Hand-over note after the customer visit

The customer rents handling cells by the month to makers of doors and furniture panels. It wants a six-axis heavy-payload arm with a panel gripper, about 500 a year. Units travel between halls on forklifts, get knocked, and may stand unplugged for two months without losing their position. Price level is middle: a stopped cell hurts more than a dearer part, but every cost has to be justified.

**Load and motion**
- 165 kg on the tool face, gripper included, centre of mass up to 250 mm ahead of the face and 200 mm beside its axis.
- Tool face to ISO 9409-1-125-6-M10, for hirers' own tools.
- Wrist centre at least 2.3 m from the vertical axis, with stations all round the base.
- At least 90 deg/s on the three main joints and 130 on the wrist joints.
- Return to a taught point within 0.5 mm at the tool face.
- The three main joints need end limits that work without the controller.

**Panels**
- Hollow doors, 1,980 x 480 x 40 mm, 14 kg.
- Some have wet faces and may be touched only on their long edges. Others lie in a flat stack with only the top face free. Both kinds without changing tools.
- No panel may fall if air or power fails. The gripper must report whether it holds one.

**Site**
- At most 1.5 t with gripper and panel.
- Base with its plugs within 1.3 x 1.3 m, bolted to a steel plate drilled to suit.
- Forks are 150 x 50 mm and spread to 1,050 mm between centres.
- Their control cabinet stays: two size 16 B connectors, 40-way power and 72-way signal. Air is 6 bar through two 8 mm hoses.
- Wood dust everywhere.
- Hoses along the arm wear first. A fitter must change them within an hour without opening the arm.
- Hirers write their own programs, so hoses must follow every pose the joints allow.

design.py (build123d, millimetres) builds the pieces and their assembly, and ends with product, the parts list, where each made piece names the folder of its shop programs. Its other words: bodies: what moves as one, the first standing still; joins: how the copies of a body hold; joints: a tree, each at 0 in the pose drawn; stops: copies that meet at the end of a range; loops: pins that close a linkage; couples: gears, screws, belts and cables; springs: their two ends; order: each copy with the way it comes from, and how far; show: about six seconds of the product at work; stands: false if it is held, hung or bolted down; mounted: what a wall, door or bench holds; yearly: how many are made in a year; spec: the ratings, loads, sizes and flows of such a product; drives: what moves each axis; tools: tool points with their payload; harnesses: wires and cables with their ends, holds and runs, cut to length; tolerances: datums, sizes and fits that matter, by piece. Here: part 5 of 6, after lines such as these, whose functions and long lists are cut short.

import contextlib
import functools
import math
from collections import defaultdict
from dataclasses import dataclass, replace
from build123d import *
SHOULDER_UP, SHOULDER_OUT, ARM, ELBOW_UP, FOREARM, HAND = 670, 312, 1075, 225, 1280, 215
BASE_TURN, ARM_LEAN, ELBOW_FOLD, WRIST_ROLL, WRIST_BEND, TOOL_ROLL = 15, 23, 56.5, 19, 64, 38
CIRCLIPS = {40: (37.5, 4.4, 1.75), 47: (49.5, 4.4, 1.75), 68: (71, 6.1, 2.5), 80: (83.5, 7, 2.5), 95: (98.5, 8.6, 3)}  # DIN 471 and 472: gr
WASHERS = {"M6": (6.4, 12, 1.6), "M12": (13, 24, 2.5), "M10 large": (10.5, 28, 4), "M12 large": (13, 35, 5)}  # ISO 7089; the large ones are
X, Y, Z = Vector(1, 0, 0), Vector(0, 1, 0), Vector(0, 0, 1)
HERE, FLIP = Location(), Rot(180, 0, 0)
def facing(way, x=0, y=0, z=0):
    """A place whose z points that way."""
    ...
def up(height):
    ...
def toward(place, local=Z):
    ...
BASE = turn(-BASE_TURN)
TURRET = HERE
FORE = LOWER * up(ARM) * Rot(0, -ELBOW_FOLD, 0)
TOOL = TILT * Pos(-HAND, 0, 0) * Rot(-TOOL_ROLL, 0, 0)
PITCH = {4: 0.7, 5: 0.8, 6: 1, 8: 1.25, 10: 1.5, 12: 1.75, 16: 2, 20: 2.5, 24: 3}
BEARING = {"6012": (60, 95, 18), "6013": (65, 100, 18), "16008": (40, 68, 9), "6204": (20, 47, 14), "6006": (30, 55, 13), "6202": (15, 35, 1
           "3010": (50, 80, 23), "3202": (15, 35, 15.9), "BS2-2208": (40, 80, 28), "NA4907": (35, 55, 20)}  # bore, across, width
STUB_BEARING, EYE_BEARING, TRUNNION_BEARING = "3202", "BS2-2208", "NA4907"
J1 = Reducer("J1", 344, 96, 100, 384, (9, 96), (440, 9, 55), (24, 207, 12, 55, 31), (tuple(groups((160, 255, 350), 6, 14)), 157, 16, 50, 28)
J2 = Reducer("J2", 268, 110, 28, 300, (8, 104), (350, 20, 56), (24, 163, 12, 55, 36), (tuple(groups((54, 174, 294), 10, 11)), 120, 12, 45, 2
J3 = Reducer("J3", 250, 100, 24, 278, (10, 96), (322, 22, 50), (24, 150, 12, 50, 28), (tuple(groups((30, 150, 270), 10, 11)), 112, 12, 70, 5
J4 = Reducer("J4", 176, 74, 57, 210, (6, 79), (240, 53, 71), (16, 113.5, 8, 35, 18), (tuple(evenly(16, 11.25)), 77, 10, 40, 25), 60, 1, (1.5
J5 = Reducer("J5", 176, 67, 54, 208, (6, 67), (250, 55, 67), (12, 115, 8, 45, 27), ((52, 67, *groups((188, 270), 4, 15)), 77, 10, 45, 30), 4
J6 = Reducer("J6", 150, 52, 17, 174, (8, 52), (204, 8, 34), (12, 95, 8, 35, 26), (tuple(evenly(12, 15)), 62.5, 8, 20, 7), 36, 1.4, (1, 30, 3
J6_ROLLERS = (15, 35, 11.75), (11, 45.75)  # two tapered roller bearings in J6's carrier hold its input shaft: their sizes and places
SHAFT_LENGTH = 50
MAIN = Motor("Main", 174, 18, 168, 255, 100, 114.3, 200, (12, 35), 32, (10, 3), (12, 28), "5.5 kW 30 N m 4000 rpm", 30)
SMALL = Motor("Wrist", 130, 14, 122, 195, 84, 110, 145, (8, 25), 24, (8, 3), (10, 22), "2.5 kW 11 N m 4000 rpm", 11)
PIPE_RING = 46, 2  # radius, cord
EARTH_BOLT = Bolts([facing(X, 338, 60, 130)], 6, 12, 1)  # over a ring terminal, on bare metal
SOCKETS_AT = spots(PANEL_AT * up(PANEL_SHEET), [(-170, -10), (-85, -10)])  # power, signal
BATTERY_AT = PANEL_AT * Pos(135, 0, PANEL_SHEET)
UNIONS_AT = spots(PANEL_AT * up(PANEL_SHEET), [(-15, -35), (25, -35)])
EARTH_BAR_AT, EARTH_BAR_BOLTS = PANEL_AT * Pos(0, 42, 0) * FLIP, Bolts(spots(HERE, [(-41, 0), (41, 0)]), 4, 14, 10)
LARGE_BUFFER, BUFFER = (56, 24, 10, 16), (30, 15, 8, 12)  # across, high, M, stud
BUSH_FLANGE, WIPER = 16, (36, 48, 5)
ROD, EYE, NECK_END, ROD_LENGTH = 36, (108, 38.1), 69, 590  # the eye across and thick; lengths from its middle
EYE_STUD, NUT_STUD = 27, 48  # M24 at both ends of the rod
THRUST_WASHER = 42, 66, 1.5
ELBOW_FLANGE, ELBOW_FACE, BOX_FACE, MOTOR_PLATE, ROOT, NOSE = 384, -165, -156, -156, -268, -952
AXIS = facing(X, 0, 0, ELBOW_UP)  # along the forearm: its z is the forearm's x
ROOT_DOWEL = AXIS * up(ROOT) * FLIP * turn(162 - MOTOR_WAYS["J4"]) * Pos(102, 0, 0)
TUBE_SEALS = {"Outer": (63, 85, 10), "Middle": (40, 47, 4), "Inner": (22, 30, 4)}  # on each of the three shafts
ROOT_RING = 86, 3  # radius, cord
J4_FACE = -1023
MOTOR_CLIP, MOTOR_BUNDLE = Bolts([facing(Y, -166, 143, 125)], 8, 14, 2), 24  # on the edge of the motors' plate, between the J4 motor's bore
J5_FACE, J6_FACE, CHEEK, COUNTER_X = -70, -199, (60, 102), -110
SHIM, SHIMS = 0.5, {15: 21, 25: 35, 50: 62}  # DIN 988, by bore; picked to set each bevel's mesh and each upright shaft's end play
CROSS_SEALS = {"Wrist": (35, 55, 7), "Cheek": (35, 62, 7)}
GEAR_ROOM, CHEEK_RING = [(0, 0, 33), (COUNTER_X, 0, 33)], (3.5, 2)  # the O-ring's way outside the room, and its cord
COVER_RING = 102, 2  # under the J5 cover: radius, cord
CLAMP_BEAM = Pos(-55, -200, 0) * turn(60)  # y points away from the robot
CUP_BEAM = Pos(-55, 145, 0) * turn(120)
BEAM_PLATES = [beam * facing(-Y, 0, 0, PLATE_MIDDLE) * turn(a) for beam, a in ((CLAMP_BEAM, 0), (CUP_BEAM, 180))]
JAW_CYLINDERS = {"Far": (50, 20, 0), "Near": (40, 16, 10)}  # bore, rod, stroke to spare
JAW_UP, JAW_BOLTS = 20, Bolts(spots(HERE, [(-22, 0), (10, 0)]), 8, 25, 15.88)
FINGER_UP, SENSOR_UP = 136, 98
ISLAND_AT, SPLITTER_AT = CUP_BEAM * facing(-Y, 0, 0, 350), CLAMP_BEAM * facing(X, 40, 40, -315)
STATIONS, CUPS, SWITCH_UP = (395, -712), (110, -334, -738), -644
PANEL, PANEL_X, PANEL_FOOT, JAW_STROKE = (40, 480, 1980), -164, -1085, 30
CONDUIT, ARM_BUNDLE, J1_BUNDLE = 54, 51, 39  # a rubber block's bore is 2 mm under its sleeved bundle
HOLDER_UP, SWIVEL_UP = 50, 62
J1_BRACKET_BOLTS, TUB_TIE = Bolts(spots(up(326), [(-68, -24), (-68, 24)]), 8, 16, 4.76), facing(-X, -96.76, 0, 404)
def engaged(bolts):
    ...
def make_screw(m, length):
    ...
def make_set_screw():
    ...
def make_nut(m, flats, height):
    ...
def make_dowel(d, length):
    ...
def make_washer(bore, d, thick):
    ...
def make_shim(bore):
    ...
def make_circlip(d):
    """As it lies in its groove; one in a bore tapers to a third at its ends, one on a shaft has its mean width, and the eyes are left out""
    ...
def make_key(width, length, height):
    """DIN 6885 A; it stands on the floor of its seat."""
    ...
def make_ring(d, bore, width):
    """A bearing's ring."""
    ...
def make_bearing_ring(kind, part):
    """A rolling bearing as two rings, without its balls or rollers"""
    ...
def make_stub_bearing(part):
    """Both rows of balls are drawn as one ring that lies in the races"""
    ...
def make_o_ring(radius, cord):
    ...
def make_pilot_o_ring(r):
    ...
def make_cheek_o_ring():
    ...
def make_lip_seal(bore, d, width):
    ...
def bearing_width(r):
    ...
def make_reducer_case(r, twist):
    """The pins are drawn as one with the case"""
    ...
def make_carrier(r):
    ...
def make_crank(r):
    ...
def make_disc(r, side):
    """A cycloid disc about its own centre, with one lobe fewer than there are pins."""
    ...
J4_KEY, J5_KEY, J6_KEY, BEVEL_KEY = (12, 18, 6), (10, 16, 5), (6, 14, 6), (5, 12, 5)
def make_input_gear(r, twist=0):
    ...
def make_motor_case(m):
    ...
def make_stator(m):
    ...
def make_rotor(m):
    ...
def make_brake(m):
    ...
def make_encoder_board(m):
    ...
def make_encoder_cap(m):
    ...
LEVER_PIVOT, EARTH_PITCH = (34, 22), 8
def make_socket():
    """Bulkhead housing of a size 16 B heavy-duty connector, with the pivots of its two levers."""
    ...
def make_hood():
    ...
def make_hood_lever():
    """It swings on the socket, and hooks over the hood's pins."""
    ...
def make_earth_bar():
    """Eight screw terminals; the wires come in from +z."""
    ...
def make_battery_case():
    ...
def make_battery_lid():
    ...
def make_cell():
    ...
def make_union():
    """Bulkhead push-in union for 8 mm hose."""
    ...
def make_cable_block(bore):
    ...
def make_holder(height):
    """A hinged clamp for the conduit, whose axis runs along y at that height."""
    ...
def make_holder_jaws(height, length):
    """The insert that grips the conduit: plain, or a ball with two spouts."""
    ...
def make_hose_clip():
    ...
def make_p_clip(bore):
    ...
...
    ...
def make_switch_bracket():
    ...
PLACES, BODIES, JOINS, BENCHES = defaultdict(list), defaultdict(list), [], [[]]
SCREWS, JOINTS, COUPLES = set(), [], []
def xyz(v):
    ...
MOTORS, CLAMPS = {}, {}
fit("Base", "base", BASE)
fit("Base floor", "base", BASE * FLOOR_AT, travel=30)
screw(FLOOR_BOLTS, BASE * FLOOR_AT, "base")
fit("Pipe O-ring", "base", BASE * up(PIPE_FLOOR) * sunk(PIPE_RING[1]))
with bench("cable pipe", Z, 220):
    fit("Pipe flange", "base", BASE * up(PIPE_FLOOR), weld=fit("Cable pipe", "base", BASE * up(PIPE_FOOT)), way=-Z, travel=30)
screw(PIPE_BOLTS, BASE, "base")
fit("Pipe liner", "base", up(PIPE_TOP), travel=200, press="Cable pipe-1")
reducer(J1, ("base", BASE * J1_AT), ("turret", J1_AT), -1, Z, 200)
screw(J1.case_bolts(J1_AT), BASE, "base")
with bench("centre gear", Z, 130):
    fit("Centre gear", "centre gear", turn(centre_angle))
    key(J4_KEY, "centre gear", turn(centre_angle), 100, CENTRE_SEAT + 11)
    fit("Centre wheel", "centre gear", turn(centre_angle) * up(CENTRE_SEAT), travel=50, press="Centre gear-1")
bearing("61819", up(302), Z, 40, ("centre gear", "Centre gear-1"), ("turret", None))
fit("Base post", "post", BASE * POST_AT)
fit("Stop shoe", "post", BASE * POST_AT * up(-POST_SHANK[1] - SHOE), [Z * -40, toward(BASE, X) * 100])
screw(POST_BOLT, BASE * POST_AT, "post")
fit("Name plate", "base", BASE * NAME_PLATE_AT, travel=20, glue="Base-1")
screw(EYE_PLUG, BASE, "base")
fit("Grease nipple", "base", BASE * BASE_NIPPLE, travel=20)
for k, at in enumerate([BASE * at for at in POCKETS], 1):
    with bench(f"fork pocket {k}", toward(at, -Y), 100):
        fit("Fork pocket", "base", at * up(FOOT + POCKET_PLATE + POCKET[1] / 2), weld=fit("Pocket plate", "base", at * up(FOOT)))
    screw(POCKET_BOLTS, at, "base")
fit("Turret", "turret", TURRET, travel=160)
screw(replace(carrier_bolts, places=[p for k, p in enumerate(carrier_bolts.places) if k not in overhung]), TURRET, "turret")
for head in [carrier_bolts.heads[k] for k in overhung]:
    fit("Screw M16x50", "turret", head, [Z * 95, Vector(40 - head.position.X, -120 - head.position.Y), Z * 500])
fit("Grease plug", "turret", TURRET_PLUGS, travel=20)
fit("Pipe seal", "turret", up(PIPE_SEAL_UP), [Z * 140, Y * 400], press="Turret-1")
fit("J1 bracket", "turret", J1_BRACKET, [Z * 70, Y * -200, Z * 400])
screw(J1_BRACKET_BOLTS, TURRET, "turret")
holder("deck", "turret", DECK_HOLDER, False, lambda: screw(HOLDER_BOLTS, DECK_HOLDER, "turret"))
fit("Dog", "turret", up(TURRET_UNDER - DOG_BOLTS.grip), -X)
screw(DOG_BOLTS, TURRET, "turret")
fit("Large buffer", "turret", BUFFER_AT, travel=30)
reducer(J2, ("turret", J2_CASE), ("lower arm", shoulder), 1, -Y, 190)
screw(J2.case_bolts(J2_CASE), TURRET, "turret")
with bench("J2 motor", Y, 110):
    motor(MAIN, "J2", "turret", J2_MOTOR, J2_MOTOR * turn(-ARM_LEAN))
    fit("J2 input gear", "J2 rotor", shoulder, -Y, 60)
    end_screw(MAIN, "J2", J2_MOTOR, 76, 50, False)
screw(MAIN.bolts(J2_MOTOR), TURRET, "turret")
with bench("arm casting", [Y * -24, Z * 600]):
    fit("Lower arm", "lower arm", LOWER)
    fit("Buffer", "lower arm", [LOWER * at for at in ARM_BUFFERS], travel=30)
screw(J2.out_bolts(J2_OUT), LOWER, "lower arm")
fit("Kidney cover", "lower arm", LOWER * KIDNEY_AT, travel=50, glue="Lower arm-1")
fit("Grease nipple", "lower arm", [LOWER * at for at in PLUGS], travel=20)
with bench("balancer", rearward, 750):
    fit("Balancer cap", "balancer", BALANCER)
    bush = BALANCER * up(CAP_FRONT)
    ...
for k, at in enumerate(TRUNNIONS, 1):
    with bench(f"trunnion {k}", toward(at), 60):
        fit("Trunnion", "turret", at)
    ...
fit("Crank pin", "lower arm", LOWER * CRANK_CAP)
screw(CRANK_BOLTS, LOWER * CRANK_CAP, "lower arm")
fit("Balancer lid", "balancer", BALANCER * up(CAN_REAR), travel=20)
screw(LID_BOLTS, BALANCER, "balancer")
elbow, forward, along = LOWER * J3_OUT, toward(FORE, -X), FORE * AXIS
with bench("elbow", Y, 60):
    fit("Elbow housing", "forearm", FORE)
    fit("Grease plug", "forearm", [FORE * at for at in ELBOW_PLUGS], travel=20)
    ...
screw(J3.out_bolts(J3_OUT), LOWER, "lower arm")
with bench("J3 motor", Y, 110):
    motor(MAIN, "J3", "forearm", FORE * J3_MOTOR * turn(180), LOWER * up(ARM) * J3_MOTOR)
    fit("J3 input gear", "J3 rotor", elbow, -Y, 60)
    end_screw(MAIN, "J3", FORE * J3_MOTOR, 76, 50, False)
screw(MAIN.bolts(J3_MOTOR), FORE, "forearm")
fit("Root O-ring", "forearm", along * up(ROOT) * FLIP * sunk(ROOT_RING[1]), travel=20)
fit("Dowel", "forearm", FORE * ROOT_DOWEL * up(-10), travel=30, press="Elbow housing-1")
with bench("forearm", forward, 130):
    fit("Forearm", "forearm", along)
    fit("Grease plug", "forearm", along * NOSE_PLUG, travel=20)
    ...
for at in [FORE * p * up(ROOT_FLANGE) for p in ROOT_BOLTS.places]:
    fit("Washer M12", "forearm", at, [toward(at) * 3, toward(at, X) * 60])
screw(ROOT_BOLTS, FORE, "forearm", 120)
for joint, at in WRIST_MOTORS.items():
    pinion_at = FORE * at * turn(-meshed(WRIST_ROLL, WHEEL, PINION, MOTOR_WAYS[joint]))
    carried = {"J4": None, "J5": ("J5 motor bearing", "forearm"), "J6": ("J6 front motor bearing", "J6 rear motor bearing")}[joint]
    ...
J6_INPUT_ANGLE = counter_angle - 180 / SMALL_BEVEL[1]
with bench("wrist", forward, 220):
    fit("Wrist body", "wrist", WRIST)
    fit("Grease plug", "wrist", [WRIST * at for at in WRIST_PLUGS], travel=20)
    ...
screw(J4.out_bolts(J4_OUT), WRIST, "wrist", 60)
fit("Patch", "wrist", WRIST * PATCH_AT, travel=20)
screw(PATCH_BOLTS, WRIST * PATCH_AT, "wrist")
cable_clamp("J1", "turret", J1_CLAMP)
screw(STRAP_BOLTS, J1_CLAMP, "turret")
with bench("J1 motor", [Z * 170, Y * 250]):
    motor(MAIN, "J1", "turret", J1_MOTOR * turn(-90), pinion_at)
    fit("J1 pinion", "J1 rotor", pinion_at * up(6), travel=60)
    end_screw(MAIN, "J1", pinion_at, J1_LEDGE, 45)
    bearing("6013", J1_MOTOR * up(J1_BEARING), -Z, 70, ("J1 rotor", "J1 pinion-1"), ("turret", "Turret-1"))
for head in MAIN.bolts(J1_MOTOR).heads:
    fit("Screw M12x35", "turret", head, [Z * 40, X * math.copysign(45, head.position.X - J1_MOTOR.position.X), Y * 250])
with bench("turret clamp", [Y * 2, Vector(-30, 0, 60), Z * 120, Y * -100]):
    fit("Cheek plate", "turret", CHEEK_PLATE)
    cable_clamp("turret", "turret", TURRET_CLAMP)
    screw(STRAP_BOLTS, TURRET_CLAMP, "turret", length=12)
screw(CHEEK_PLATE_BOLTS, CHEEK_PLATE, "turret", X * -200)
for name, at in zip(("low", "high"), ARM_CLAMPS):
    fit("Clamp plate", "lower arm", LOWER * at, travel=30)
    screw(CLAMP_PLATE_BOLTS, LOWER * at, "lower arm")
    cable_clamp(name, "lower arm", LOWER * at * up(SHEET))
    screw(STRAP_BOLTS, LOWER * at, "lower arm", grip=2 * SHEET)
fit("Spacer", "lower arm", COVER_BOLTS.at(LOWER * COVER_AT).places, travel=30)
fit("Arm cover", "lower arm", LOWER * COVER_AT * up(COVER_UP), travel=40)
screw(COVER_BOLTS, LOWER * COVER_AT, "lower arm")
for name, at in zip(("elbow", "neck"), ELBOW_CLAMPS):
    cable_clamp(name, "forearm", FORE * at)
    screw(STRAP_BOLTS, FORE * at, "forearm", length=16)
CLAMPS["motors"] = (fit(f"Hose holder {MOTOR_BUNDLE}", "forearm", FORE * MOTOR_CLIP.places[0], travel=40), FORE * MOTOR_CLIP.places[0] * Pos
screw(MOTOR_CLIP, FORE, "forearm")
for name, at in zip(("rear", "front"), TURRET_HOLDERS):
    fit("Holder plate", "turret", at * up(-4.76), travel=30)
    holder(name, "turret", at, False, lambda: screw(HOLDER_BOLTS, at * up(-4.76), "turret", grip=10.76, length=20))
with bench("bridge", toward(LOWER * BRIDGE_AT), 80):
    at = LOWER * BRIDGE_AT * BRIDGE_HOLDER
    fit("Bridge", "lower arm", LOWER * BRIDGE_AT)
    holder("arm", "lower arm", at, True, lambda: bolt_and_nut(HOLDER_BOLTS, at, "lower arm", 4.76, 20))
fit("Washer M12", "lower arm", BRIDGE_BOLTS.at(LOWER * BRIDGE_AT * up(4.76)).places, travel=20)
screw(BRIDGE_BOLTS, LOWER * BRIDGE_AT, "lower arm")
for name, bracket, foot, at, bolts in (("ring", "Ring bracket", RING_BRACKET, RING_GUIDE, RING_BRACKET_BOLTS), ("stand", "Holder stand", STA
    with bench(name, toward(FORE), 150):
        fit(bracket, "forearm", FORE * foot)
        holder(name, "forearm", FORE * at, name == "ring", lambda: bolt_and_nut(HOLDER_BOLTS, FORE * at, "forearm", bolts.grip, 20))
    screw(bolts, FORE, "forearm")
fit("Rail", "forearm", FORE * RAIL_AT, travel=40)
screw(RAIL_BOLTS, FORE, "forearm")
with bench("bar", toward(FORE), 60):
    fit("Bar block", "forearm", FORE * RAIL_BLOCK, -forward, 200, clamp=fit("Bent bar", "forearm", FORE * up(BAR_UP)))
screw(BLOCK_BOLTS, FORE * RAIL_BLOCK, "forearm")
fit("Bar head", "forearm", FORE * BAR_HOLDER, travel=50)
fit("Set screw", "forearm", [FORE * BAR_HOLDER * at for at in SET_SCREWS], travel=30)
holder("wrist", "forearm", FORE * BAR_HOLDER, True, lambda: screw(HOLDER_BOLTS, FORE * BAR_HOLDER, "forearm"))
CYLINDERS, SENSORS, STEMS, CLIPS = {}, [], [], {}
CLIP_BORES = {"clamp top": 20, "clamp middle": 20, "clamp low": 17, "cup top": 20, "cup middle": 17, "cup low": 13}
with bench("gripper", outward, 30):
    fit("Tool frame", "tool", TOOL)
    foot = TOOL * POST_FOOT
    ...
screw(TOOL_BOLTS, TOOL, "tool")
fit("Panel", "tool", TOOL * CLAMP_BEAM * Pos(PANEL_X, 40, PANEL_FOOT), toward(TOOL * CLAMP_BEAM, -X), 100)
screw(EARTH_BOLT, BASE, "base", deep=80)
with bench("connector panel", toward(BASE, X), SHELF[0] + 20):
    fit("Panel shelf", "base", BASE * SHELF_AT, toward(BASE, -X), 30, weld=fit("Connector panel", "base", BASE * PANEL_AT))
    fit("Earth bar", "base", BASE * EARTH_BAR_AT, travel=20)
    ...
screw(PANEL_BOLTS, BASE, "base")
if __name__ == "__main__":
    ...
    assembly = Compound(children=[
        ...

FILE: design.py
        *[place * make_circlip(68) for place in PLACES["Circlip 68"]],  # Circlip 68
        *[place * make_key(*J5_KEY) for place in PLACES["Key 10x5x16"]],  # Key 10x5x16
        *[place * make_lip_seal(*TUBE_SEALS["Inner"]) for place in PLACES["Inner shaft seal"]],  # Inner shaft seal
        *[place * make_j5_wheel() for place in PLACES["J5 wheel"]],  # J5 wheel
        *[place * make_bearing_ring("6204", "inner") for place in PLACES["Bearing 6204 inner"]],  # Bearing 6204 inner
        *[place * make_bearing_ring("6204", "outer") for place in PLACES["Bearing 6204 outer"]],  # Bearing 6204 outer
        *[place * make_circlip(47) for place in PLACES["Circlip 47"]],  # Circlip 47
        *[place * make_inner_shaft() for place in PLACES["Inner shaft"]],  # Inner shaft
        *[place * make_key(*J6_KEY) for place in PLACES["Key 6x6x14"]],  # Key 6x6x14
        *[place * make_j6_wheel() for place in PLACES["J6 wheel"]],  # J6 wheel
        *[place * make_reducer_case(J4, WRIST_ROLL) for place in PLACES["J4 case"]],  # J4 case
        *[place * make_carrier(J4) for place in PLACES["J4 carrier"]],  # J4 carrier
        *[place * make_lip_seal(J4.carrier, J4.carrier + 14, 6) for place in PLACES["J4 seal"]],  # J4 seal
        *[place * make_ring(J4.carrier + 14, J4.carrier + 0.1, bearing_width(J4)) for place in PLACES["J4 main bearing"]],  # J4 main bearing
        *[place * make_o_ring(*J4.face_ring) for place in PLACES["J4 face O-ring"]],  # J4 face O-ring
        *[place * make_pilot_o_ring(J4) for place in PLACES["J4 pilot O-ring"]],  # J4 pilot O-ring
        *[place * make_crank(J4) for place in PLACES["J4 crank"]],  # J4 crank

        *[place * make_disc(J4, 1) for place in PLACES["J4 front disc"]],  # J4 front disc
        *[place * make_disc(J4, -1) for place in PLACES["J4 rear disc"]],  # J4 rear disc
        *[place * make_screw(8, 35) for place in PLACES["Screw M8x35"]],  # Screw M8x35
        *[place * make_washer(*WASHERS["M12"]) for place in PLACES["Washer M12"]],  # Washer M12
        *[place * make_motor_case(SMALL) for place in PLACES["Wrist motor case"]],  # Wrist motor case
        *[place * make_stator(SMALL) for place in PLACES["Wrist motor stator"]],  # Wrist motor stator
        *[place * make_brake(SMALL) for place in PLACES["Wrist motor brake"]],  # Wrist motor brake
        *[place * make_encoder_board(SMALL) for place in PLACES["Wrist motor encoder board"]],  # Wrist motor encoder board
        *[place * make_encoder_cap(SMALL) for place in PLACES["Wrist motor encoder cap"]],  # Wrist motor encoder cap
        *[place * make_rotor(SMALL) for place in PLACES["Wrist motor rotor"]],  # Wrist motor rotor
        *[place * make_ring(SMALL.shaft + 30, SMALL.shaft + 3.1, 12) for place in PLACES["Wrist motor bearing"]],  # Wrist motor bearing
        *[place * make_o_ring(SMALL.pilot / 2 + 2.5, 3) for place in PLACES["Wrist motor O-ring"]],  # Wrist motor O-ring
        *[place * make_wrist_pinion("J4") for place in PLACES["J4 pinion"]],  # J4 pinion
        *[place * make_washer(*WASHERS["M10 large"]) for place in PLACES["Washer M10 large"]],  # Washer M10 large
        *[place * make_screw(10, 55) for place in PLACES["Screw M10x55"]],  # Screw M10x55
        *[place * make_screw(8, 25) for place in PLACES["Screw M8x25"]],  # Screw M8x25
        *[place * make_wrist_pinion("J5") for place in PLACES["J5 pinion"]],  # J5 pinion
        *[place * make_screw(10, 20) for place in PLACES["Screw M10x20"]],  # Screw M10x20
        *[place * make_wrist_pinion("J6") for place in PLACES["J6 pinion"]],  # J6 pinion
        *[place * make_wrist_body() for place in PLACES["Wrist body"]],  # Wrist body
        *[place * make_large_bevel() for place in PLACES["Large bevel"]],  # Large bevel
        *[place * make_shim(50) for place in PLACES["Shim 50"]],  # Shim 50
        *[place * make_bearing_ring("3010", "inner") for place in PLACES["Bearing 3010 inner"]],  # Bearing 3010 inner
        *[place * make_bearing_ring("3010", "outer") for place in PLACES["Bearing 3010 outer"]],  # Bearing 3010 outer
        *[place * make_j6_stub() for place in PLACES["J6 stub"]],  # J6 stub
        *[place * make_stub_bearing("inner") for place in PLACES["Bearing 3202 inner"]],  # Bearing 3202 inner
        *[place * make_stub_bearing("outer") for place in PLACES["Bearing 3202 outer"]],  # Bearing 3202 outer
        *[place * make_stub_bearing("balls") for place in PLACES["Bearing 3202 balls"]],  # Bearing 3202 balls
        *[place * make_shim(15) for place in PLACES["Shim 15"]],  # Shim 15
        *[place * make_key(*BEVEL_KEY) for place in PLACES["Key 5x5x12"]],  # Key 5x5x12
        *[place * make_small_bevel() for place in PLACES["Small bevel"]],  # Small bevel
        *[place * make_thrust_sleeve(FOREARM + J4_FACE) for place in PLACES["Long thrust sleeve"]],  # Long thrust sleeve
        *[place * make_tilt_housing() for place in PLACES["Tilt housing"]],  # Tilt housing
        *[place * make_thrust_sleeve(-J5_FACE) for place in PLACES["Short thrust sleeve"]],  # Short thrust sleeve
        *[place * make_reducer_case(J5, -WRIST_BEND) for place in PLACES["J5 case"]],  # J5 case
        *[place * make_carrier(J5) for place in PLACES["J5 carrier"]],  # J5 carrier
        *[place * make_lip_seal(J5.carrier, J5.carrier + 14, 6) for place in PLACES["J5 seal"]],  # J5 seal
        *[place * make_ring(J5.carrier + 14, J5.carrier + 0.1, bearing_width(J5)) for place in PLACES["J5 main bearing"]],  # J5 main bearing
        *[place * make_o_ring(*J5.face_ring) for place in PLACES["J5 face O-ring"]],  # J5 face O-ring
        *[place * make_pilot_o_ring(J5) for place in PLACES["J5 pilot O-ring"]],  # J5 pilot O-ring
        *[place * make_crank(J5) for place in PLACES["J5 crank"]],  # J5 crank
        *[place * make_disc(J5, 1) for place in PLACES["J5 front disc"]],  # J5 front disc
        *[place * make_disc(J5, -1) for place in PLACES["J5 rear disc"]],  # J5 rear disc
        *[place * make_input_gear(J5) for place in PLACES["J5 input gear"]],  # J5 input gear
        *[place * make_screw(10, 45) for place in PLACES["Screw M10x45"]],  # Screw M10x45
        *[place * make_o_ring(*COVER_RING) for place in PLACES["Cover O-ring"]],  # Cover O-ring
        *[place * make_j5_cover() for place in PLACES["J5 cover"]],  # J5 cover
        *[place * make_screw(8, 45) for place in PLACES["Screw M8x45"]],  # Screw M8x45
        *[place * make_reducer_case(J6, -TOOL_ROLL) for place in PLACES["J6 case"]],  # J6 case
        *[place * make_carrier(J6) for place in PLACES["J6 carrier"]],  # J6 carrier
        *[place * make_lip_seal(J6.carrier, J6.carrier + 14, 6) for place in PLACES["J6 seal"]],  # J6 seal
        *[place * make_ring(J6.carrier + 14, J6.carrier + 0.1, bearing_width(J6)) for place in PLACES["J6 main bearing"]],  # J6 main bearing
        *[place * make_o_ring(*J6.face_ring) for place in PLACES["J6 face O-ring"]],  # J6 face O-ring
        *[place * make_pilot_o_ring(J6) for place in PLACES["J6 pilot O-ring"]],  # J6 pilot O-ring
        *[place * make_crank(J6) for place in PLACES["J6 crank"]],  # J6 crank
        *[place * make_disc(J6, 1) for place in PLACES["J6 front disc"]],  # J6 front disc
        *[place * make_disc(J6, -1) for place in PLACES["J6 rear disc"]],  # J6 rear disc
        *[place * make_input_gear(J6, -TOOL_ROLL - J6_INPUT_ANGLE) for place in PLACES["J6 input gear"]],  # J6 input gear
        *[place * make_ring(J6_ROLLERS[0][1], J6_ROLLERS[0][0] + 0.1, J6_ROLLERS[0][2]) for place in PLACES["J6 gear bearing"]],  # J6 gear bearing
        *[place * make_cross_shaft() for place in PLACES["Cross shaft"]],  # Cross shaft
        *[place * make_bearing_ring("6006", "inner") for place in PLACES["Bearing 6006 inner"]],  # Bearing 6006 inner
        *[place * make_bearing_ring("6006", "outer") for place in PLACES["Bearing 6006 outer"]],  # Bearing 6006 outer
        *[place * make_lip_seal(*CROSS_SEALS["Wrist"]) for place in PLACES["Wrist seal"]],  # Wrist seal
        *[place * make_lip_seal(*CROSS_SEALS["Cheek"]) for place in PLACES["Cheek seal"]],  # Cheek seal
        *[place * make_cheek_gear() for place in PLACES["Cheek gear"]],  # Cheek gear
        *[place * make_bearing_ring("6202", "inner") for place in PLACES["Bearing 6202 inner"]],  # Bearing 6202 inner
        *[place * make_bearing_ring("6202", "outer") for place in PLACES["Bearing 6202 outer"]],  # Bearing 6202 outer
        *[place * make_shim(25) for place in PLACES["Shim 25"]],  # Shim 25
        *[place * make_idler_shaft() for place in PLACES["Idler shaft"]],  # Idler shaft
        *[place * make_dowel(6, 16) for place in PLACES["Small dowel"]],  # Small dowel
        *[place * make_cheek_cover() for place in PLACES["Cheek cover"]],  # Cheek cover
        *[place * make_cheek_o_ring() for place in PLACES["Cheek O-ring"]],  # Cheek O-ring
        *[place * make_tool_flange() for place in PLACES["Tool flange"]],  # Tool flange
        *[place * make_patch() for place in PLACES["Patch"]],  # Patch
        *[place * make_screw(4, 8) for place in PLACES["Screw M4x8"]],  # Screw M4x8
        *[place * make_cable_block(J1_BUNDLE) for place in PLACES["Cable block"]],  # Cable block
        *[place * make_cable_strap() for place in PLACES["Cable strap"]],  # Cable strap
        *[place * make_j1_pinion() for place in PLACES["J1 pinion"]],  # J1 pinion
        *[place * make_washer(*WASHERS["M12 large"]) for place in PLACES["Washer M12 large"]],  # Washer M12 large
        *[place * make_bearing_ring("6013", "inner") for place in PLACES["Bearing 6013 inner"]],  # Bearing 6013 inner
        *[place * make_bearing_ring("6013", "outer") for place in PLACES["Bearing 6013 outer"]],  # Bearing 6013 outer
        *[place * make_cheek_plate() for place in PLACES["Cheek plate"]],  # Cheek plate
        *[place * make_cable_block(ARM_BUNDLE) for place in PLACES["Large cable block"]],  # Large cable block
        *[place * make_screw(8, 12) for place in PLACES["Screw M8x12"]],  # Screw M8x12
        *[place * make_clamp_plate() for place in PLACES["Clamp plate"]],  # Clamp plate
        *[place * make_spacer() for place in PLACES["Spacer"]],  # Spacer
        *[place * make_arm_cover() for place in PLACES["Arm cover"]],  # Arm cover
        *[place * make_screw(6, 70) for place in PLACES["Screw M6x70"]],  # Screw M6x70
        *[place * make_holder_plate() for place in PLACES["Holder plate"]],  # Holder plate
        *[place * make_bridge() for place in PLACES["Bridge"]],  # Bridge
        *[place * make_holder(SWIVEL_UP) for place in PLACES["Swivel"]],  # Swivel
        *[place * make_nut(8, 13, 6.8) for place in PLACES["Nut M8"]],  # Nut M8
        *[place * make_holder_jaws(SWIVEL_UP, 110) for place in PLACES["Swivel insert"]],  # Swivel insert
        *[place * make_hose_clip() for place in PLACES["Hose clip"]],  # Hose clip
        *[place * make_ring_bracket() for place in PLACES["Ring bracket"]],  # Ring bracket
        *[place * make_holder_stand() for place in PLACES["Holder stand"]],  # Holder stand
        *[place * make_rail() for place in PLACES["Rail"]],  # Rail
        *[place * make_screw(10, 25) for place in PLACES["Screw M10x25"]],  # Screw M10x25
        *[place * make_bent_bar() for place in PLACES["Bent bar"]],  # Bent bar
        *[place * make_bar_block() for place in PLACES["Bar block"]],  # Bar block
        *[place * make_screw(8, 60) for place in PLACES["Screw M8x60"]],  # Screw M8x60
        *[place * make_bar_head() for place in PLACES["Bar head"]],  # Bar head
        *[place * make_set_screw() for place in PLACES["Set screw"]],  # Set screw
        *[place * make_tool_frame() for place in PLACES["Tool frame"]],  # Tool frame
        *[place * make_tool_post() for place in PLACES["Tool post"]],  # Tool post
        *[place * make_screw(8, 65) for place in PLACES["Screw M8x65"]],  # Screw M8x65
        *[place * make_beam(80) for place in PLACES["Clamp beam"]],  # Clamp beam
        *[place * make_slot_nut() for place in PLACES["Slot nut"]],  # Slot nut
        *[place * make_beam_plate() for place in PLACES["Beam plate"]],  # Beam plate
        *[place * make_tie_strap() for place in PLACES["Tie strap"]],  # Tie strap
        *[place * make_screw(10, 110) for place in PLACES["Screw M10x110"]],  # Screw M10x110
        *[place * make_station_plate() for place in PLACES["Station plate"]],  # Station plate
        *[place * make_cylinder_body(*JAW_CYLINDERS["Far"]) for place in PLACES["Far cylinder body"]],  # Far cylinder body
        *[place * make_cylinder_rod(*JAW_CYLINDERS["Far"]) for place in PLACES["Far cylinder rod"]],  # Far cylinder rod
        *[place * make_cylinder_switch() for place in PLACES["Far cylinder switch"]],  # Far cylinder switch
        *[place * make_screw(8, 70) for place in PLACES["Screw M8x70"]],  # Screw M8x70
        *[place * make_upright() for place in PLACES["Upright"]],  # Upright
        *[place * make_finger() for place in PLACES["Finger"]],  # Finger
        *[place * make_pad() for place in PLACES["Pad"]],  # Pad
        *[place * make_screw(6, 35) for place in PLACES["Screw M6x35"]],  # Screw M6x35
        *[place * make_pad_facing() for place in PLACES["Pad facing"]],  # Pad facing
        *[place * make_screw(8, 40) for place in PLACES["Screw M8x40"]],  # Screw M8x40
        *[place * make_cylinder_body(*JAW_CYLINDERS["Near"]) for place in PLACES["Near cylinder body"]],  # Near cylinder body
        *[place * make_cylinder_rod(*JAW_CYLINDERS["Near"]) for place in PLACES["Near cylinder rod"]],  # Near cylinder rod
        *[place * make_cylinder_switch() for place in PLACES["Near cylinder switch"]],  # Near cylinder switch
        *[place * make_sensor_plate() for place in PLACES["Sensor plate"]],  # Sensor plate
        *[place * make_sensor() for place in PLACES["Sensor"]],  # Sensor
        *[place * make_splitter() for place in PLACES["Splitter"]],  # Splitter
        *[place * make_p_clip(20) for place in PLACES["Hose holder 20"]],  # Hose holder 20
        *[place * make_screw(8, 14) for place in PLACES["Screw M8x14"]],  # Screw M8x14
        *[place * make_p_clip(17) for place in PLACES["Hose holder 17"]],  # Hose holder 17
        *[place * make_beam(40) for place in PLACES["Cup beam"]],  # Cup beam
        *[place * make_screw(10, 70) for place in PLACES["Screw M10x70"]],  # Screw M10x70
        *[place * make_cup_bracket() for place in PLACES["Cup bracket"]],  # Cup bracket
        *[place * make_cup_bar() for place in PLACES["Cup bar"]],  # Cup bar
        *[place * make_cup_stem() for place in PLACES["Cup stem"]],  # Cup stem
        *[place * make_cup() for place in PLACES["Cup"]],  # Cup
        *[place * make_switch_bracket() for place in PLACES["Switch bracket"]],  # Switch bracket
        *[place * make_block_sensor() for place in PLACES["Block sensor"]],  # Block sensor
        *[place * make_p_clip(MOTOR_BUNDLE) for place in PLACES["Hose holder 24"]],  # Hose holder 24
        *[place * make_valve_island() for place in PLACES["Valve island"]],  # Valve island
        *[place * make_p_clip(13) for place in PLACES["Hose holder 13"]],  # Hose holder 13
        *[place * make_screw(10, 30) for place in PLACES["Screw M10x30"]],  # Screw M10x30
        *[place * make_panel() for place in PLACES["Panel"]],  # Panel
        *[place * make_screw(6, 12) for place in PLACES["Screw M6x12"]],  # Screw M6x12
        *[place * make_connector_panel() for place in PLACES["Connector panel"]],  # Connector panel
        *[place * make_panel_shelf() for place in PLACES["Panel shelf"]],  # Panel shelf
        *[place * make_earth_bar() for place in PLACES["Earth bar"]],  # Earth bar
        *[place * make_screw(4, 14) for place in PLACES["Screw M4x14"]],  # Screw M4x14
        *[place * make_washer(*WASHERS["M6"]) for place in PLACES["Washer M6"]],  # Washer M6
        *[place * make_screw(6, 10) for place in PLACES["Screw M6x10"]],  # Screw M6x10
        *[place * make_socket() for place in PLACES["Socket"]],  # Socket
        *[place * make_hood() for place in PLACES["Hood"]],  # Hood
        *[place * make_hood_lever() for place in PLACES["Hood lever"]],  # Hood lever
        *[place * make_screw(4, 10) for place in PLACES["Screw M4x10"]],  # Screw M4x10
        *[place * make_battery_case() for place in PLACES["Battery case"]],  # Battery case
        *[place * make_cell() for place in PLACES["Cell"]],  # Cell
        *[place * make_battery_lid() for place in PLACES["Battery lid"]],  # Battery lid
        *[place * make_union() for place in PLACES["Air union"]],  # Air union
        *[place * make_nut(12, 18, 6) for place in PLACES["Thin nut M12"]],  # Thin nut M12
    ])


# ================================================================ the product
YELLOW, GREY, BLACK = "#f0cc14 paint", "#4b4f59 paint", "#17181c paint"
GEAR_STEEL, ALLOY, MILD, ALUMINIUM, DUCTILE, CAST_ALUMINIUM = "case-hardening steel 16MnCr5", "alloy steel 42CrMo4", "mild steel S235", "aluminium 6061-T6", "ductile iron", "aluminium A356"
MADE = {
    ("cast iron", GREY): ["Base"],
    (DUCTILE, YELLOW): ["Turret", "Lower arm", "Balancer housing", "Wrist body", "Tilt housing"],
    (CAST_ALUMINIUM, YELLOW): ["Elbow housing", "Forearm", "Cheek cover", "Tool frame"],
    (GEAR_STEEL, "steel"): ["Centre gear", "Centre wheel", "J1 pinion", "J4 pinion", "J5 pinion", "J6 pinion", "J4 wheel", "J5 wheel", "J6 wheel", "Cheek gear", "Large bevel", "Small bevel"],
    (ALLOY, "steel"): ["Outer tube", "Middle tube", "Inner shaft", "J6 stub", "Cross shaft", "Idler shaft"],
    (ALLOY, "chrome"): ["Rod"],
    (ALLOY, "zinc steel"): ["Rod eye"],
    (ALLOY, "blackened steel"): ["Trunnion", "Crank pin"],
    ("steel C45", "blackened steel"): ["Tool flange", "Base post", "Stop shoe", "Trunnion cap", "Pin spacer", "Spring plate"],
    ("wear steel 450 HB", YELLOW): ["Dog"],
    ("structural steel S355", BLACK): ["Pocket plate", "Holder stand"],
    ("structural steel S355", "zinc steel"): ["Switch bracket", "Sensor plate"],
    (MILD, "steel"): ["Long thrust sleeve", "Short thrust sleeve"],
    ("spring steel", "blackened steel"): ["Outer spring", "Inner spring"],
    ("phosphor bronze", "bronze"): ["Rod bush"],
    (MILD, YELLOW): ["Elbow stop", "Balancer cap", "Balancer lid", "Cable strap", "Clamp plate", "Cheek plate", "J1 bracket", "Arm cover"],
    (MILD, BLACK): ["Fork pocket", "Patch", "Bridge", "Holder plate", "Ring bracket", "Rail", "Bent bar"],
    (MILD, GREY): ["Base floor", "Connector panel", "Panel shelf"],
    ("acetal (POM)", "white plastic"): ["Pipe liner"],
    (MILD, "zinc steel"): ["Cable pipe", "Pipe flange", "Spacer", "Bar head", "Tool post", "Cup bracket"],
    (ALUMINIUM, YELLOW): ["J5 cover", "Upright", "Finger"],
    (ALUMINIUM, "aluminium"): ["Beam plate", "Station plate", "Tie strap", "Cup bar", "Pad", "Name plate"],
    ("aluminium 6063-T6", "aluminium"): ["Clamp beam", "Cup beam", "Bar block"],
    ("rubber NBR", "#f0ecc8 rubber"): ["Pad facing"],
    ("rubber NBR", "black rubber"): ["Kidney cover"],
}
PIECES = {name: {"folder": name.lower().replace(" ", "_"), "material": material, "finish": finish} for (material, finish), names in MADE.items() for name in names}


def thread(place, m, length, male=False):
    return {"male": male, "d": m, "pitch": PITCH[m], "from": xyz(place.position), "to": xyz((place * up(-length)).position)}


def bought(name, what, material="steel", finish="steel", **more):
    PIECES[name] = {"bought": what, "material": material, "finish": finish, **more}


PIECES["Rod"]["threads"] = [thread(up(ROD_LENGTH + 6) * FLIP, 24, NUT_STUD - 6, True), thread(up(NECK_END - 6), 24, EYE_STUD - 6, True)]
for m, length in sorted(SCREWS):
    PIECES[f"Screw M{m}x{length}"] = {"bought": f"ISO4762 M{m}x{length}", "finish": "blackened steel"}
PIECES |= {"Thin nut M12": {"bought": "ISO4035 M12"}, "Set screw": {"bought": "ISO4026 M8x10", "finish": "blackened steel"},
           "Nut M8": {"bought": "ISO4032 M8"}, "Dowel": {"bought": "ISO2338 10x20"}, "Small dowel": {"bought": "ISO2338 6x16"}, "Washer M6": {"bought": "ISO7089 M6"}, "Washer M12": {"bought": "ISO7089 M12"}}
for size in ("M10", "M12"):
    bought(f"Washer {size} large", f"hardened washer DIN 6340 {size}", finish="blackened steel")
for bore, across in SHIMS.items():
    bought(f"Shim {bore}", f"shim ring DIN 988 {bore} x {across} x {SHIM}")
bought("Nut M24", "locking nut ISO 7042 M24", threads=[thread(up(21.5), 24, 21.5)])
for width, length, height in (J4_KEY, J5_KEY, J6_KEY, BEVEL_KEY):
    bought(f"Key {width}x{height}x{length}", f"parallel key DIN 6885 {width} x {height} x {length}")
for kind, (bore, across, width) in BEARING.items():
    for side in ("inner", "outer", "balls")[:2 + (kind == STUB_BEARING)]:
        what = {EYE_BEARING: "sealed spherical roller bearing {}-2RS", TRUNNION_BEARING: "sealed needle bearing {}-2RS with inner ring"}.get(kind, "ball bearing {} C3")
        bought(f"Bearing {kind} {side}", f"{what.format(kind)}, {bore} x {across} x {width}")
for r in (J1, J2, J3, J4, J5, J6):
    what = f"cycloidal reducer {r.name}, {r.rated} N m, {r.pins} pins"
    for part in ("case", "carrier", "main bearing", "crank", "front disc", "rear disc", *["gear bearing"] * (r in (J1, J6)), *["input gear"] * (r is not J1)):
        bought(f"{r.name} {part}", what, finish="blackened steel" if part in ("case", "carrier") else "steel")
    for part in ("seal", "face O-ring", "pilot O-ring"):
        bought(f"{r.name} {part}", what, "rubber FKM", "black rubber")
    bolts = r.out_bolts(HERE)
    PIECES[f"{r.name} carrier"]["threads"] = [thread(p, bolts.m, engaged(bolts)) for p in bolts.places]
for m in (MAIN, SMALL):
    for part, material, finish in (("case", "aluminium", BLACK), ("stator", "steel", "copper"), ("rotor", "steel", "steel"), ("brake", "steel", "steel"), ("bearing", "steel", "steel"),
                                   ("encoder board", "FR4", "green plastic"), ("encoder cap", "PA6", "#c0281e plastic")):
        bought(f"{m.name} motor {part}", f"AC servo motor {m.rating} with 90 V brake and absolute encoder", material, finish)
    bought(f"{m.name} motor O-ring", f"O-ring {round(m.pilot + 2)} x 3", "rubber NBR", "black rubber")
    PIECES[f"{m.name} motor rotor"]["threads"] = [thread(up(SHAFT_LENGTH), *m.thread)]
for name, (radius, cord) in {"Pipe": PIPE_RING, "Root": ROOT_RING, "Cover": COVER_RING, "Cheek": (GEAR_ROOM[0][2] + CHEEK_RING[0] - COUNTER_X / math.pi, CHEEK_RING[1])}.items():
    bought(f"{name} O-ring", f"O-ring {round(2 * radius - cord)} x {cord}", "rubber NBR", "black rubber")
bought("Pipe seal", "lip seal 80 x 100 x 10", "rubber NBR", "black rubber")
for name, sizes in (*zip(("Outer tube", "Middle tube", "Inner shaft"), TUBE_SEALS.values()), *CROSS_SEALS.items()):
    bought(f"{name} seal", "lip seal {} x {} x {}".format(*sizes), "rubber NBR", "black rubber")
bought("Grease plug", "self-sealing screw plug M10", finish="zinc steel", threads=[thread(HERE, 10, 8, True)])
for name, (d, high, m, stud) in (("Large buffer", LARGE_BUFFER), ("Buffer", BUFFER)):
    bought(name, f"rubber buffer {d} x {high}, M{m}", "rubber NR", "black rubber", threads=[thread(HERE, m, stud, True)])
for d, (groove, *_) in CIRCLIPS.items():
    bought(f"Circlip {d}", f"circlip DIN {472 if groove > d else 471} {d}", "spring steel", "blackened steel", flexible=True)
bought("Wiper", "rod wiper {} x {} x {}".format(*WIPER), "rubber NBR", "black rubber")
bought("Thrust washer", "PTFE-lined thrust washer {} x {} x {}".format(*THRUST_WASHER), finish="bronze")
bought("Grease nipple", "grease nipple DIN 71412 M10", finish="zinc steel", threads=[thread(HERE, 10, 8, True)])
bought("Air union", "bulkhead push-in union M12, 8 mm", "brass", "nickel", threads=[thread(HERE, 12, 18, True)])
for name, material, finish in (("Socket", "aluminium", "#6d7078 paint"), ("Hood", "aluminium", "#6d7078 paint"), ("Hood lever", "steel", "zinc steel")):
    bought(name, "heavy-duty connector, size 16 B", material, finish)
bought("Earth bar", "earth bar with 8 screw terminals for 6 mm2", "brass", "brass")
for name, material, grams in (("Battery case", "ABS", 180), ("Battery lid", "ABS", 40), ("Cell", "zinc", 140)):
    bought(name, "battery case with lid, 0.5 A fuse and four alkaline D cells, 6 V", material, "black plastic", grams=grams)
for name, bore in (("Cable block", J1_BUNDLE), ("Large cable block", ARM_BUNDLE)):
    bought(name, f"slit rubber cable block, {bore} mm", "rubber NBR", "black rubber")
for name in ("Holder", "Swivel"):
    bought(name, f"hinged conduit clamp, {'large' if name == 'Swivel' else 'small'}", "aluminium", "aluminium")
    bought(f"{name} insert", f"conduit {'ball' if name == 'Swivel' else 'fixed'} insert, size 48", "PA6", "black plastic")
bought("Hose clip", "worm-drive hose clip 50 to 70", finish="zinc steel")
for bore in sorted({MOTOR_BUNDLE, *CLIP_BORES.values()}):
    bought(f"Hose holder {bore}", f"cushioned P-clip {bore} mm", finish="zinc steel")
bought("Slot nut", "slot nut 8, M8", finish="zinc steel", threads=[thread(up(-4.3), 8, 6.7)])
for side, (bore, _, spare) in JAW_CYLINDERS.items():
    what = f"guided air cylinder, bore {bore}, stroke {JAW_STROKE + spare}, with a two-point position switch 24 V"
    bought(f"{side} cylinder body", what, "aluminium", "aluminium")
    bought(f"{side} cylinder rod", what, threads=[thread(at, JAW_BOLTS.m, 12) for at in JAW_BOLTS.at(JAW_AT).places])
    bought(f"{side} cylinder switch", what, "PA6", "black plastic")
bought("Sensor", "diffuse optical switch M12, 24 V, 3 to 50 mm", "brass", "nickel", threads=[thread(HERE, 12, 14, True)])
bought("Block sensor", "diffuse optical switch 32 x 32 x 36 with M12 neck, 24 V, 3 to 50 mm", "zinc", "nickel", grams=70, threads=[thread(HERE, 12, 14, True)])
bought("Cup stem", "bellows suction cup 62 on a stem, M12", "aluminium", "aluminium", threads=[thread(HERE, 12, 20, True)])
bought("Cup", "bellows suction cup 62 on a stem, M12", "rubber NBR", "black rubber")
bought("Valve island", "valve island 24 V 8 W with a detented 5/2 valve, check valve, pressure switch, ejectors with vacuum switches and nine input sockets", "aluminium", "#b8bcc4 plastic", grams=1900)
bought("Splitter", "air distributor block, two galleries of four ways", "aluminium", "aluminium", grams=650)
bought("Panel", "hollow door panel 1980 x 480 x 40", "aluminium", "#8b8c96 paint", grams=14000, prop=True)

# ---------------------------------------------------------------- wiring
# The cabinet, with its amplifiers, 90 V brake supply and two-channel stop circuit, is left out: its cables end at the base's two hoods.
# Power socket:  each motor's three phases (up to 400 V from its amplifier; 14 A rated and 42 A peak for J1 to J3, 6.6 and 20 A for J4 to J6) and brake (90 V, 0.4 A).
#                Earth comes on its leading PE contact alone, and goes by the bar on the panel to the base and to each motor.
# Signal socket: each encoder's 5 V supply (0.3 A) and data pair, the 6 V of the four fused cells that keep its count, spliced to each encoder's pins, and 24 V 1 A and a bus pair
#                for the gripper's valve island. That drives the jaws' valve and the cups' ejectors, and reports air pressure, vacuum, five optical switches,
#                and each jaw as open or shut on the panel.
# Two unions:    air at 6 bar for the jaws and for the ejectors. The valve's detent and a check valve keep the jaws shut when current or air fails.
# Hoses and bus part at couplings in the turret and over the elbow, so that the dress pack and its wrist loop are each changed alone.
# The cables through J1 are of a grade for 360 degrees of twist a metre. Their upright run alone would see 330; a loose turn in the base takes a share.
def point(frame, x=0, y=0, z=0):
    return [round(a, 1) for a in (frame * Pos(x, y, z)).position]


def end(on, by, place, **more):
    return {"on": on, "by": by, "at": xyz(place.position), "out": xyz(toward(place)), **more}


def hold(clamp):
    return {"by": clamp[0], "at": xyz(clamp[1].position), "along": xyz(toward(clamp[1], Y))}


def breakout(frame, at, along):
    return {"at": point(frame, *at), "along": xyz(toward(frame, along))}


def hose(first, last, d=6):
    return {"kind": f"white PU hose {d}x{d - 2}", "d": d, "from": first, "to": last}

def services(first, last):
    """The gripper's two hoses and its bus cable, between ends that are named by their places."""
    cores = (("Bus screen", "grey", 0.01), ("+24V", "red", 1), ("0V", "black", 1), ("CAN H", "white", 0.05), ("CAN L", "blue", 0.05))
    source, skip = ("signal", 36) if first == "panel" else (f"{first} bus", 0)
    return [*(hose(f"{first} {air}", f"{last} {air}", 8) for air in ("jaw air", "cup air")),
            {"kind": "5x0.34 screened torsion robot cable", "d": 6.5, "from": source, "to": f"{last} bus",
             "cores": [[net, str(skip + pin), str(pin), colour, amps] for pin, (net, colour, amps) in enumerate(cores, 1)]}]


def couplings(name, other, sense):
    """One harness's halves of the three couplings at a place; they lie side by side along its x."""
    body, place = COUPLINGS[name]
    return {f"{name} {what}": {"by": by, "body": body, "at": point(place, x), "out": xyz(toward(place) * sense), "mates": f"{other}.{name} {what}"}
            for (what, by), x in zip(SERVICES.items(), (-18, 0, 18))}


def fanned(name, hub, lengths):
    return [[hub, length, f"{name} {what}"] for what, length in zip(SERVICES, lengths)]


SERVICES = {"jaw air": "fitting", "bus": "M12 5", "cup air": "fitting"}
COUPLINGS = {"turret": ("turret", facing(X, 25, -125, 372)), "elbow": ("forearm", FORE * facing(Z, -215, 200, 470))}
ends = {name: end(f"Hood-{k}", f"heavy-duty {pins}", BASE * at * up(8) * FLIP, drawn=f"Socket-{k}", amps=amps)
        for k, (name, pins, amps, at) in enumerate(zip(("power", "signal"), (40, 72), (16, 10), SOCKETS_AT), 1)}
ends["leading earth"] = end("Socket-1", "ferrule", BASE * SOCKETS_AT[0] * Pos(0, 38, 8) * FLIP)
ends["earth bar"] = end("Earth bar-1", "screw", BASE * EARTH_BAR_AT * up(EARTH_BAR_BOLTS.grip), row=xyz(toward(BASE, Y)), pitch=EARTH_PITCH)
ends["earth"] = end("Base-1", "ring M6", BASE * EARTH_BOLT.places[0] * facing(-Y), row=xyz(toward(BASE, X)))
ends |= {f"panel {air}": end(f"Air union-{k}", "fitting", BASE * at * up(-18) * FLIP) for k, (air, at) in enumerate(zip(("jaw air", "cup air"), UNIONS_AT), 1)}
ends["battery"] = end("Battery case-1", "lead", BASE * BATTERY_AT * up(-66) * FLIP)
ends["splice"] = {"by": "splice", "body": "base", "at": point(BASE, 310, 75, 80), "along": xyz(toward(BASE, -Y))}
ends["cores"] = {"by": "strip", "body": "base", "at": point(BASE, 300, -12, 92), "along": xyz(toward(BASE, X))}
ends |= couplings("turret", "Dress pack", -1)
island, cables = TOOL * ISLAND_AT, services("panel", "turret")
wires = [["PE", "leading earth.1", "earth bar.1", "6 mm2 green-yellow"], ["PE", "earth bar.8", "earth.1", "6 mm2 green-yellow"],
         *[[net, f"splice.{pole}", to, f"0.25 mm2 {colour}", 0.01] for net, pole, pin, colour in (("Backup 6V", 1, 5, "red"), ("Encoder 0V", 2, 2, "black"))
           for to in (f"battery.{pole}", *(f"signal.{pin + 6 * k}" for k in range(6)))]]
SHARED_NETS = {"6V": "Backup 6V", "0V": "Encoder 0V", "PE": "PE"}
EXITS = {"J1": (-Z, -Z), "J2": (-Z, -Z), "J3": (-Y, forward), "J4": (forward, toward(FORE)), "J5": (forward, -toward(FORE)), "J6": (forward, Y)}
for k, (joint, (m, place, case, cap, _)) in enumerate(sorted(MOTORS.items())):
    amps, size, d = (14, "4", 12) if m is MAIN else (6.6, "1.5", 9.5)
    for name, on, by, socket, way in zip(("motor", "encoder"), (case, cap), ("M23 6", "M17 6"), m.sockets(), EXITS[joint]):
        ends[f"{joint} {name}"] = end(on, by, place * socket, exit=xyz(way), keyed=f"label {joint}")
    power = [("U", "brown", amps), ("V", "black", amps), ("W", "grey", amps), ("PE", "green-yellow", 0), ("brake +", "red 0.5 mm2", 0.4), ("brake -", "white 0.5 mm2", 0.4)]
    signal = [("5V", "red 0.5 mm2", 0.3), ("0V", "black 0.5 mm2", 0.3), ("data +", "green", 0.02), ("data -", "yellow", 0.02), ("6V", "orange", 0.001), ("screen", "grey", 0.01)]
    for kind, across, first, last, cores in ((f"6x{size} torsion robot cable", d, "cores", "motor", power), ("6x0.25 screened torsion robot cable", 6.5, "signal", "encoder", signal)):
        cables.append({"kind": kind, "d": across, "from": first, "to": f"{joint} {last}",
                       "cores": [[SHARED_NETS.get(net, f"{joint} {net}"), str(6 * k + pin), str(pin), colour, load] for pin, (net, colour, load) in enumerate(cores, 1)]})
    wires += [[SHARED_NETS.get(net, f"{joint} {net}"), f"cores.{6 * k + pin}", f"earth bar.{k + 2}" if net == "PE" else f"power.{6 * k + pin}", colour if "mm2" in colour else f"{size} mm2 {colour}", load]
              for pin, (net, colour, load) in enumerate(power, 1)]

# Outside the castings the arm's cables lie in a padded cloth cover, which the rubber blocks squeeze on them
SLEEVE, PADDED, DRESS = "grey sleeve", f"grey sleeve {ARM_BUNDLE + 1}", "conduit 40"
LEADS = {"J1": ("shoulder", 250, 200), "J2": ("shoulder", 300, 200), "J3": ("under", 200, 305), "J4": ("gearbox", 150, 235), "J5": ("gearbox", 170, 245), "J6": ("top", 175, 230)}
LEAD_WAYS = {"J2 motor": [[-98, 222, 600], [-106, 250, 552], [-146, 268, 545], [-168, 266, 590]]}


def holds(*names):
    return {name: hold(CLAMPS[name]) for name in names}


ARM_HARNESS = {
    "name": "Arm", "after": "Patch-1", "ends": ends, "cables": cables, "wires": wires,
    "holds": holds("base", "J1", "turret", "low", "high", "elbow", "neck", "motors") | {
        "shoulder": breakout(TURRET, (-125, 195, 660), -Z), "tub": {"tie": "J1 bracket-1", "at": point(TUB_TIE, z=19), "along": xyz(-Y)}, "fork": breakout(TURRET, (-95, -95, 395), X - Y),
        "gearbox": breakout(FORE, (-142, 162, 205), Z), "top": breakout(FORE, (-110, 40, 420), -Y), "under": breakout(FORE, (-230, -5, 25), Y)},
    "runs": [*[{"via": via, "cover": "ties"} for via in (["power", 245, "cores"], ["earth bar", 135, "cores"], ["signal", 240, "base"])],
             ["cores", 68, "base"], ["leading earth", 225, "earth bar"], ["earth bar", 300, "earth"],
             ["panel jaw air", 195, "base"], ["panel cup air", 195, point(BASE, 325, 55, 62), "base"], ["battery", 90, "splice", 130, "base"],
             *[{"via": via, "cover": SLEEVE} for via in (
                 ["base", 1200, *(point(BASE, *p) for p in ((130, -35, 66), (45, -115, 48), (-55, -155, 34), (-145, -120, 32), (-160, -45, 32), (-100, 0, 34), (-30, 0, 70))), [0, 0, 160], [0, 0, 320], "J1"],
                 ["J1", 310, [-75, 68, 738], [-95, 120, 760], [-116, 172, 735], "shoulder"],
                 ["shoulder", 390, [-125, 180, 520], [-120, 110, 425], "tub"], ["tub", 104, "fork"],
                 ["fork", 395, [-30, -190, 400], [15, -250, 415], [-20, -276, 470], "turret"])],
             *[{"via": via, "cover": PADDED} for via in (
                 ["turret", 690, [-255, -280, 558], [-351, -275, 609], [-386, -275, 709], [-341, -275, 821], "low"], ["low", 508, "high"],
                 ["high", 745, [-15, -315, 1555], [-8, -318, 1680], [-50, -305, 1795], [-125, -280, 1872], [-205, -245, 1890], [-252, -205, 1855], "elbow"])],
             {"via": ["elbow", 322, *(point(FORE, *p) for p in ((-246, -184, 225), (-270, -170, 150), (-268, -163, 85), (-246, -138, 32))), "neck"], "cover": f"grey sleeve {J1_BUNDLE + 1}"},
             ["neck", 74, "under"], ["under", 250, point(FORE, -205, 95, 30), point(FORE, -155, 148, 70), "motors"], ["motors", 82, "gearbox"], ["gearbox", 315, point(FORE, -130, 160, 360), "top"],
             *[[branch, length, *LEAD_WAYS.get(f"{joint} {name}", ()), f"{joint} {name}"] for joint, (branch, *lengths) in LEADS.items() for name, length in zip(("motor", "encoder"), lengths)],
             *fanned("turret", "fork", (140, 95, 135))],
}
DRESS_HARNESS = {
    "name": "Dress pack", "ends": couplings("turret", "Arm", 1) | couplings("elbow", "Wrist loop", -1), "cables": services("turret", "elbow"),
    "holds": holds("deck", "rear", "front", "arm", "ring"),
    "runs": [*fanned("turret", "deck", (215, 175, 220)), *fanned("elbow", "ring", (275, 280, 295)),
             *[{"via": via, "cover": DRESS} for via in (
                 ["deck", 525, [358, -180, 420], [406, -270, 435], [382, -355, 459], "rear"], ["rear", 276, "front"],
                 ["front", 1130, [-141, -388, 479], [-228, -388, 515], [-305, -382, 589], [-344, -378, 671], [-357, -372, 783], [-343, -368, 896], [-293, -368, 1023], [-225, -368, 1166], "arm"],
                 ["arm", 1130, [-53, -378, 1443], [-2, -384, 1537], [9, -388, 1647], [-19, -388, 1770], [-82, -375, 1869], [-158, -360, 1909], [-256, -320, 1906], [-335, -260, 1842], [-375, -180, 1805], "ring"])]],
}
WRIST_LOOP = [[-990, 30, 1520], [-1010, 130, 1490], [-1005, 250, 1420], [-990, 380, 1360], [-980, 510, 1280], [-960, 560, 1140], [-930, 510, 1010], [-900, 390, 940],
              [-890, 260, 970], [-900, 170, 1080], [-940, 120, 1210], [-1020, 80, 1330], [-1100, 70, 1420], [-1165, 120, 1510]]
WRIST_HARNESS = {
    "name": "Wrist loop", "cables": services("elbow", "island"),
    "ends": couplings("elbow", "Dress pack", 1) | {f"island {what}": end("Valve island-1", by, island * port) for (what, by), port in zip(SERVICES.items(), ISLAND_PORTS["supply"])},
    "holds": holds("stand", "wrist", "tool") | {"island": breakout(island, (0, 190, 150), Y)},
    "runs": [*fanned("elbow", "stand", (235, 240, 265)),
             *[{"via": via, "cover": DRESS} for via in (
                 ["stand", 527, "wrist"],
                 # The loop holds a whole turn of J4 and one of J6 together, so it hangs lower than a loop cut for one cell's work
                 ["wrist", 2100, *WRIST_LOOP, "tool"])],
             ["tool", 350, "island"], *fanned("island", "island", (155, 135, 155))],
}


# The island's inputs in turn: the four optical switches on the jaws, the cylinders' switches, and the optical switch among the cups
SWITCHES = list(SENSORS)
SWITCHES[4:4] = [(cylinder[2], at * CYLINDER_SWITCH * facing(Y, 0, 3, 4)) for _, at, cylinder in CYLINDERS.values()]


def switch_cable(k):
    cores = [("+24V", "1", "brown"), ("0V", "3", "blue"), ("signal", "4", "black"), *[("open", "2", "white")] * ("cylinder" in SWITCHES[k - 1][0])]
    kind, d = {3: ("3x0.25", 4.3), 4: ("4x0.14", 3.9)}[len(cores)]
    return {"kind": f"{kind} robot cable", "d": d, "from": f"switch {k}", "to": f"input {k}",
            "cores": [[f"Switch {k} {net}", str(core), pin, colour, 0.02] for core, (net, pin, colour) in enumerate(cores, 1)]}


def switch_ends(numbers):
    return {name: at for k in numbers for name, at in ((f"switch {k}", end(SWITCHES[k - 1][0], "lead", SWITCHES[k - 1][1])),
                                                       (f"input {k}", end("Valve island-1", "M8 4", island * ISLAND_PORTS["inputs"][k - 1], keyed=f"label {k}")))}


def fittings(name, on, places):
    return {f"{name} {k}": end(on, "fitting", place) for k, place in enumerate(places, 1)}


clamp_side, cup_side, splitter = TOOL * CLAMP_BEAM, TOOL * CUP_BEAM, TOOL * SPLITTER_AT


def station_runs(level, clip, z, side, lengths):
    """From a clip to the two ports of each jaw, to the two optical switches and to the cylinders' switches."""
    ways = [[(75, 90, z - 60), (0, y, z - 150), f"{level} far jaw {k}"] for k, y in ((1, 165), (2, 225))]
    ways += [[(70, -10, z + 20 - 70 * side), (0, y, z + 150), f"{level} near jaw {k}"] for k, y in ((1, -80), (2, -140))]
    ways += [[(70, -10, z + 20 - 70 * side), (20, -200, z + side * SENSOR_UP), (-70, y, z + side * SENSOR_UP), f"switch {k + (side < 0) * 2}"] for k, y in ((1, -320), (2, -300))]
    ways += [[(75, 90, z - 60), (0, 130, z - 150), (-90, 170, z - 115), f"switch {5 + (side < 0) * 2}"],
             [(70, -10, z + 20 - 70 * side), (0, -50, z + 150), (-90, -95, z + 115), f"switch {6 + (side < 0) * 2}"]]
    return [[clip, length, *(point(clamp_side, *p) for p in way[:-1]), way[-1]] for way, length in zip(ways, lengths)]


JAW_HARNESS = {
    "name": "Jaws",
    "ends": switch_ends(range(1, 9)) | fittings("valve", "Valve island-1", [island * p for p in ISLAND_PORTS["clamps"]])
    | {name: at for side, ports in SPLITTER_PORTS.items() for name, at in fittings(side, "Splitter-1", [splitter * p for p in ports]).items()}
    | {name: at for jaw_name, (_, place, cylinder) in CYLINDERS.items() for name, at in fittings(jaw_name, cylinder[0], [place * p for p in CYLINDER_PORTS]).items()},
    "holds": {name: hold(clip) for name, clip in CLIPS.items() if name.startswith("clamp")} | {
        "fan": breakout(island, (-190, -10, 40), -X), "split": breakout(clamp_side, (98, 46, -120), -Z), "join": breakout(clamp_side, (54, 40, -475), -Z)},
    "cables": [*map(switch_cable, range(1, 9)), *(hose(f"valve {k}", f"supply {k}") for k in (1, 2)),
               *(hose(f"{level} {2 * j + k}", f"{level} {side} jaw {k}") for level in ("upper", "lower") for j, side in enumerate(("far", "near")) for k in (1, 2))],
    "runs": [*[[f"input {k}", length, "fan"] for k, length in enumerate((120, 120, 130, 145, 115, 120, 125, 140), 1)], ["valve 1", 160, "fan"], ["valve 2", 150, "fan"],
             *[{"via": via, "cover": "white ties"} for via in (
                 ["fan", 240, "clamp top"], ["clamp top", 124, "clamp middle"], ["clamp middle", 268, point(clamp_side, 82, 38, 40), "split"],
                 ["split", 395, point(clamp_side, 80, -25, -315), "join"])],
             ["join", 46, "clamp low"], ["split", 190, "supply 1"], ["split", 195, "supply 2"],
             *[[f"upper {k}", 138, "split"] for k in range(1, 5)], *[[f"lower {k}", 92, "join"] for k in range(1, 5)],
             *station_runs("upper", "clamp top", STATIONS[0], 1, (500, 530, 480, 510, 680, 620, 510, 590)), *station_runs("lower", "clamp low", STATIONS[1], -1, (560, 590, 350, 400, 720, 665, 625, 465))],
}
CUP_HARNESS = {
    "name": "Cups",
    "ends": switch_ends([9]) | fittings("ejector", "Valve island-1", [island * p for p in ISLAND_PORTS["cups"]])
    | {f"cup {k}": end(f"Cup stem-{k}", "fitting", at * up(-20) * FLIP) for k, at in enumerate(STEMS, 1)},
    "holds": {name: hold(clip) for name, clip in CLIPS.items() if name.startswith("cup")} | {"fan": breakout(cup_side, (130, -10, 260), -Z)},
    "cables": [switch_cable(9), *(hose(f"ejector {k}", f"cup {k}") for k in range(1, 7))],
    "runs": [["input 9", 145, "fan"], *[[f"ejector {k}", length, "fan"] for k, length in enumerate((88, 100, 100, 110, 120, 125), 1)],
             *[{"via": via, "cover": "white ties"} for via in (
                 ["fan", 130, "cup top"], ["cup top", 450, point(cup_side, 85, 38, 45), point(cup_side, 85, 38, -140), "cup middle"], ["cup middle", 290, "cup low"])],
             ["cup low", 175, "switch 9"],
             *[run for k, (clip, z, far, near) in enumerate(zip(("cup top", "cup middle", "cup low"), CUPS, (175, 185, 290), (230, 240, 350))) for run in (
                 [clip, far, point(cup_side, 25, 105, z + 35), f"cup {2 * k + 1}"], [clip, near, point(cup_side, 65, -15, z + 50), point(cup_side, 20, -60, z + 25), f"cup {2 * k + 2}"])]],
}

# Motor torque by ratio, less a fifth or more for losses. The balancer takes up to 5,700 N m off J2.
AXES = {"J1": (4700, 11700, 110), "J2": (5000, 12500, 110), "J3": (4900, 12200, 110), "J4": (1150, 2900, 150), "J5": (1150, 2900, 150), "J6": (850, 2100, 220)}  # N m, N m, deg/s
JAWS = list(CYLINDERS)
# A dowel's hole is placed from its piece's joint face and pilot: a point on each, and the hole's mouth
DOWELLED = {"Elbow housing": (Vector(ROOT, 0, ELBOW_UP + 114), Vector(ROOT + 5, 0, ELBOW_UP + 77), ROOT_DOWEL),
            "Forearm": (Vector(0, 114, ROOT), Vector(0, 76.98, ROOT + 4), AXIS.inverse() * ROOT_DOWEL * FLIP),
            "Tool flange": (Vector(0, 44, 0), Vector(0, 40, 3), FLIP * Pos(62.5, 0, 0)),
            "Tool frame": (Vector(0, -48, 0), Vector(1.5, -39.98, 0), facing(X, 0, 62.5, 0))}


def air_force(bore, rod=0):
    """At 6 bar, in N."""
    return round(0.6 * math.pi / 4 * (bore ** 2 - rod ** 2))
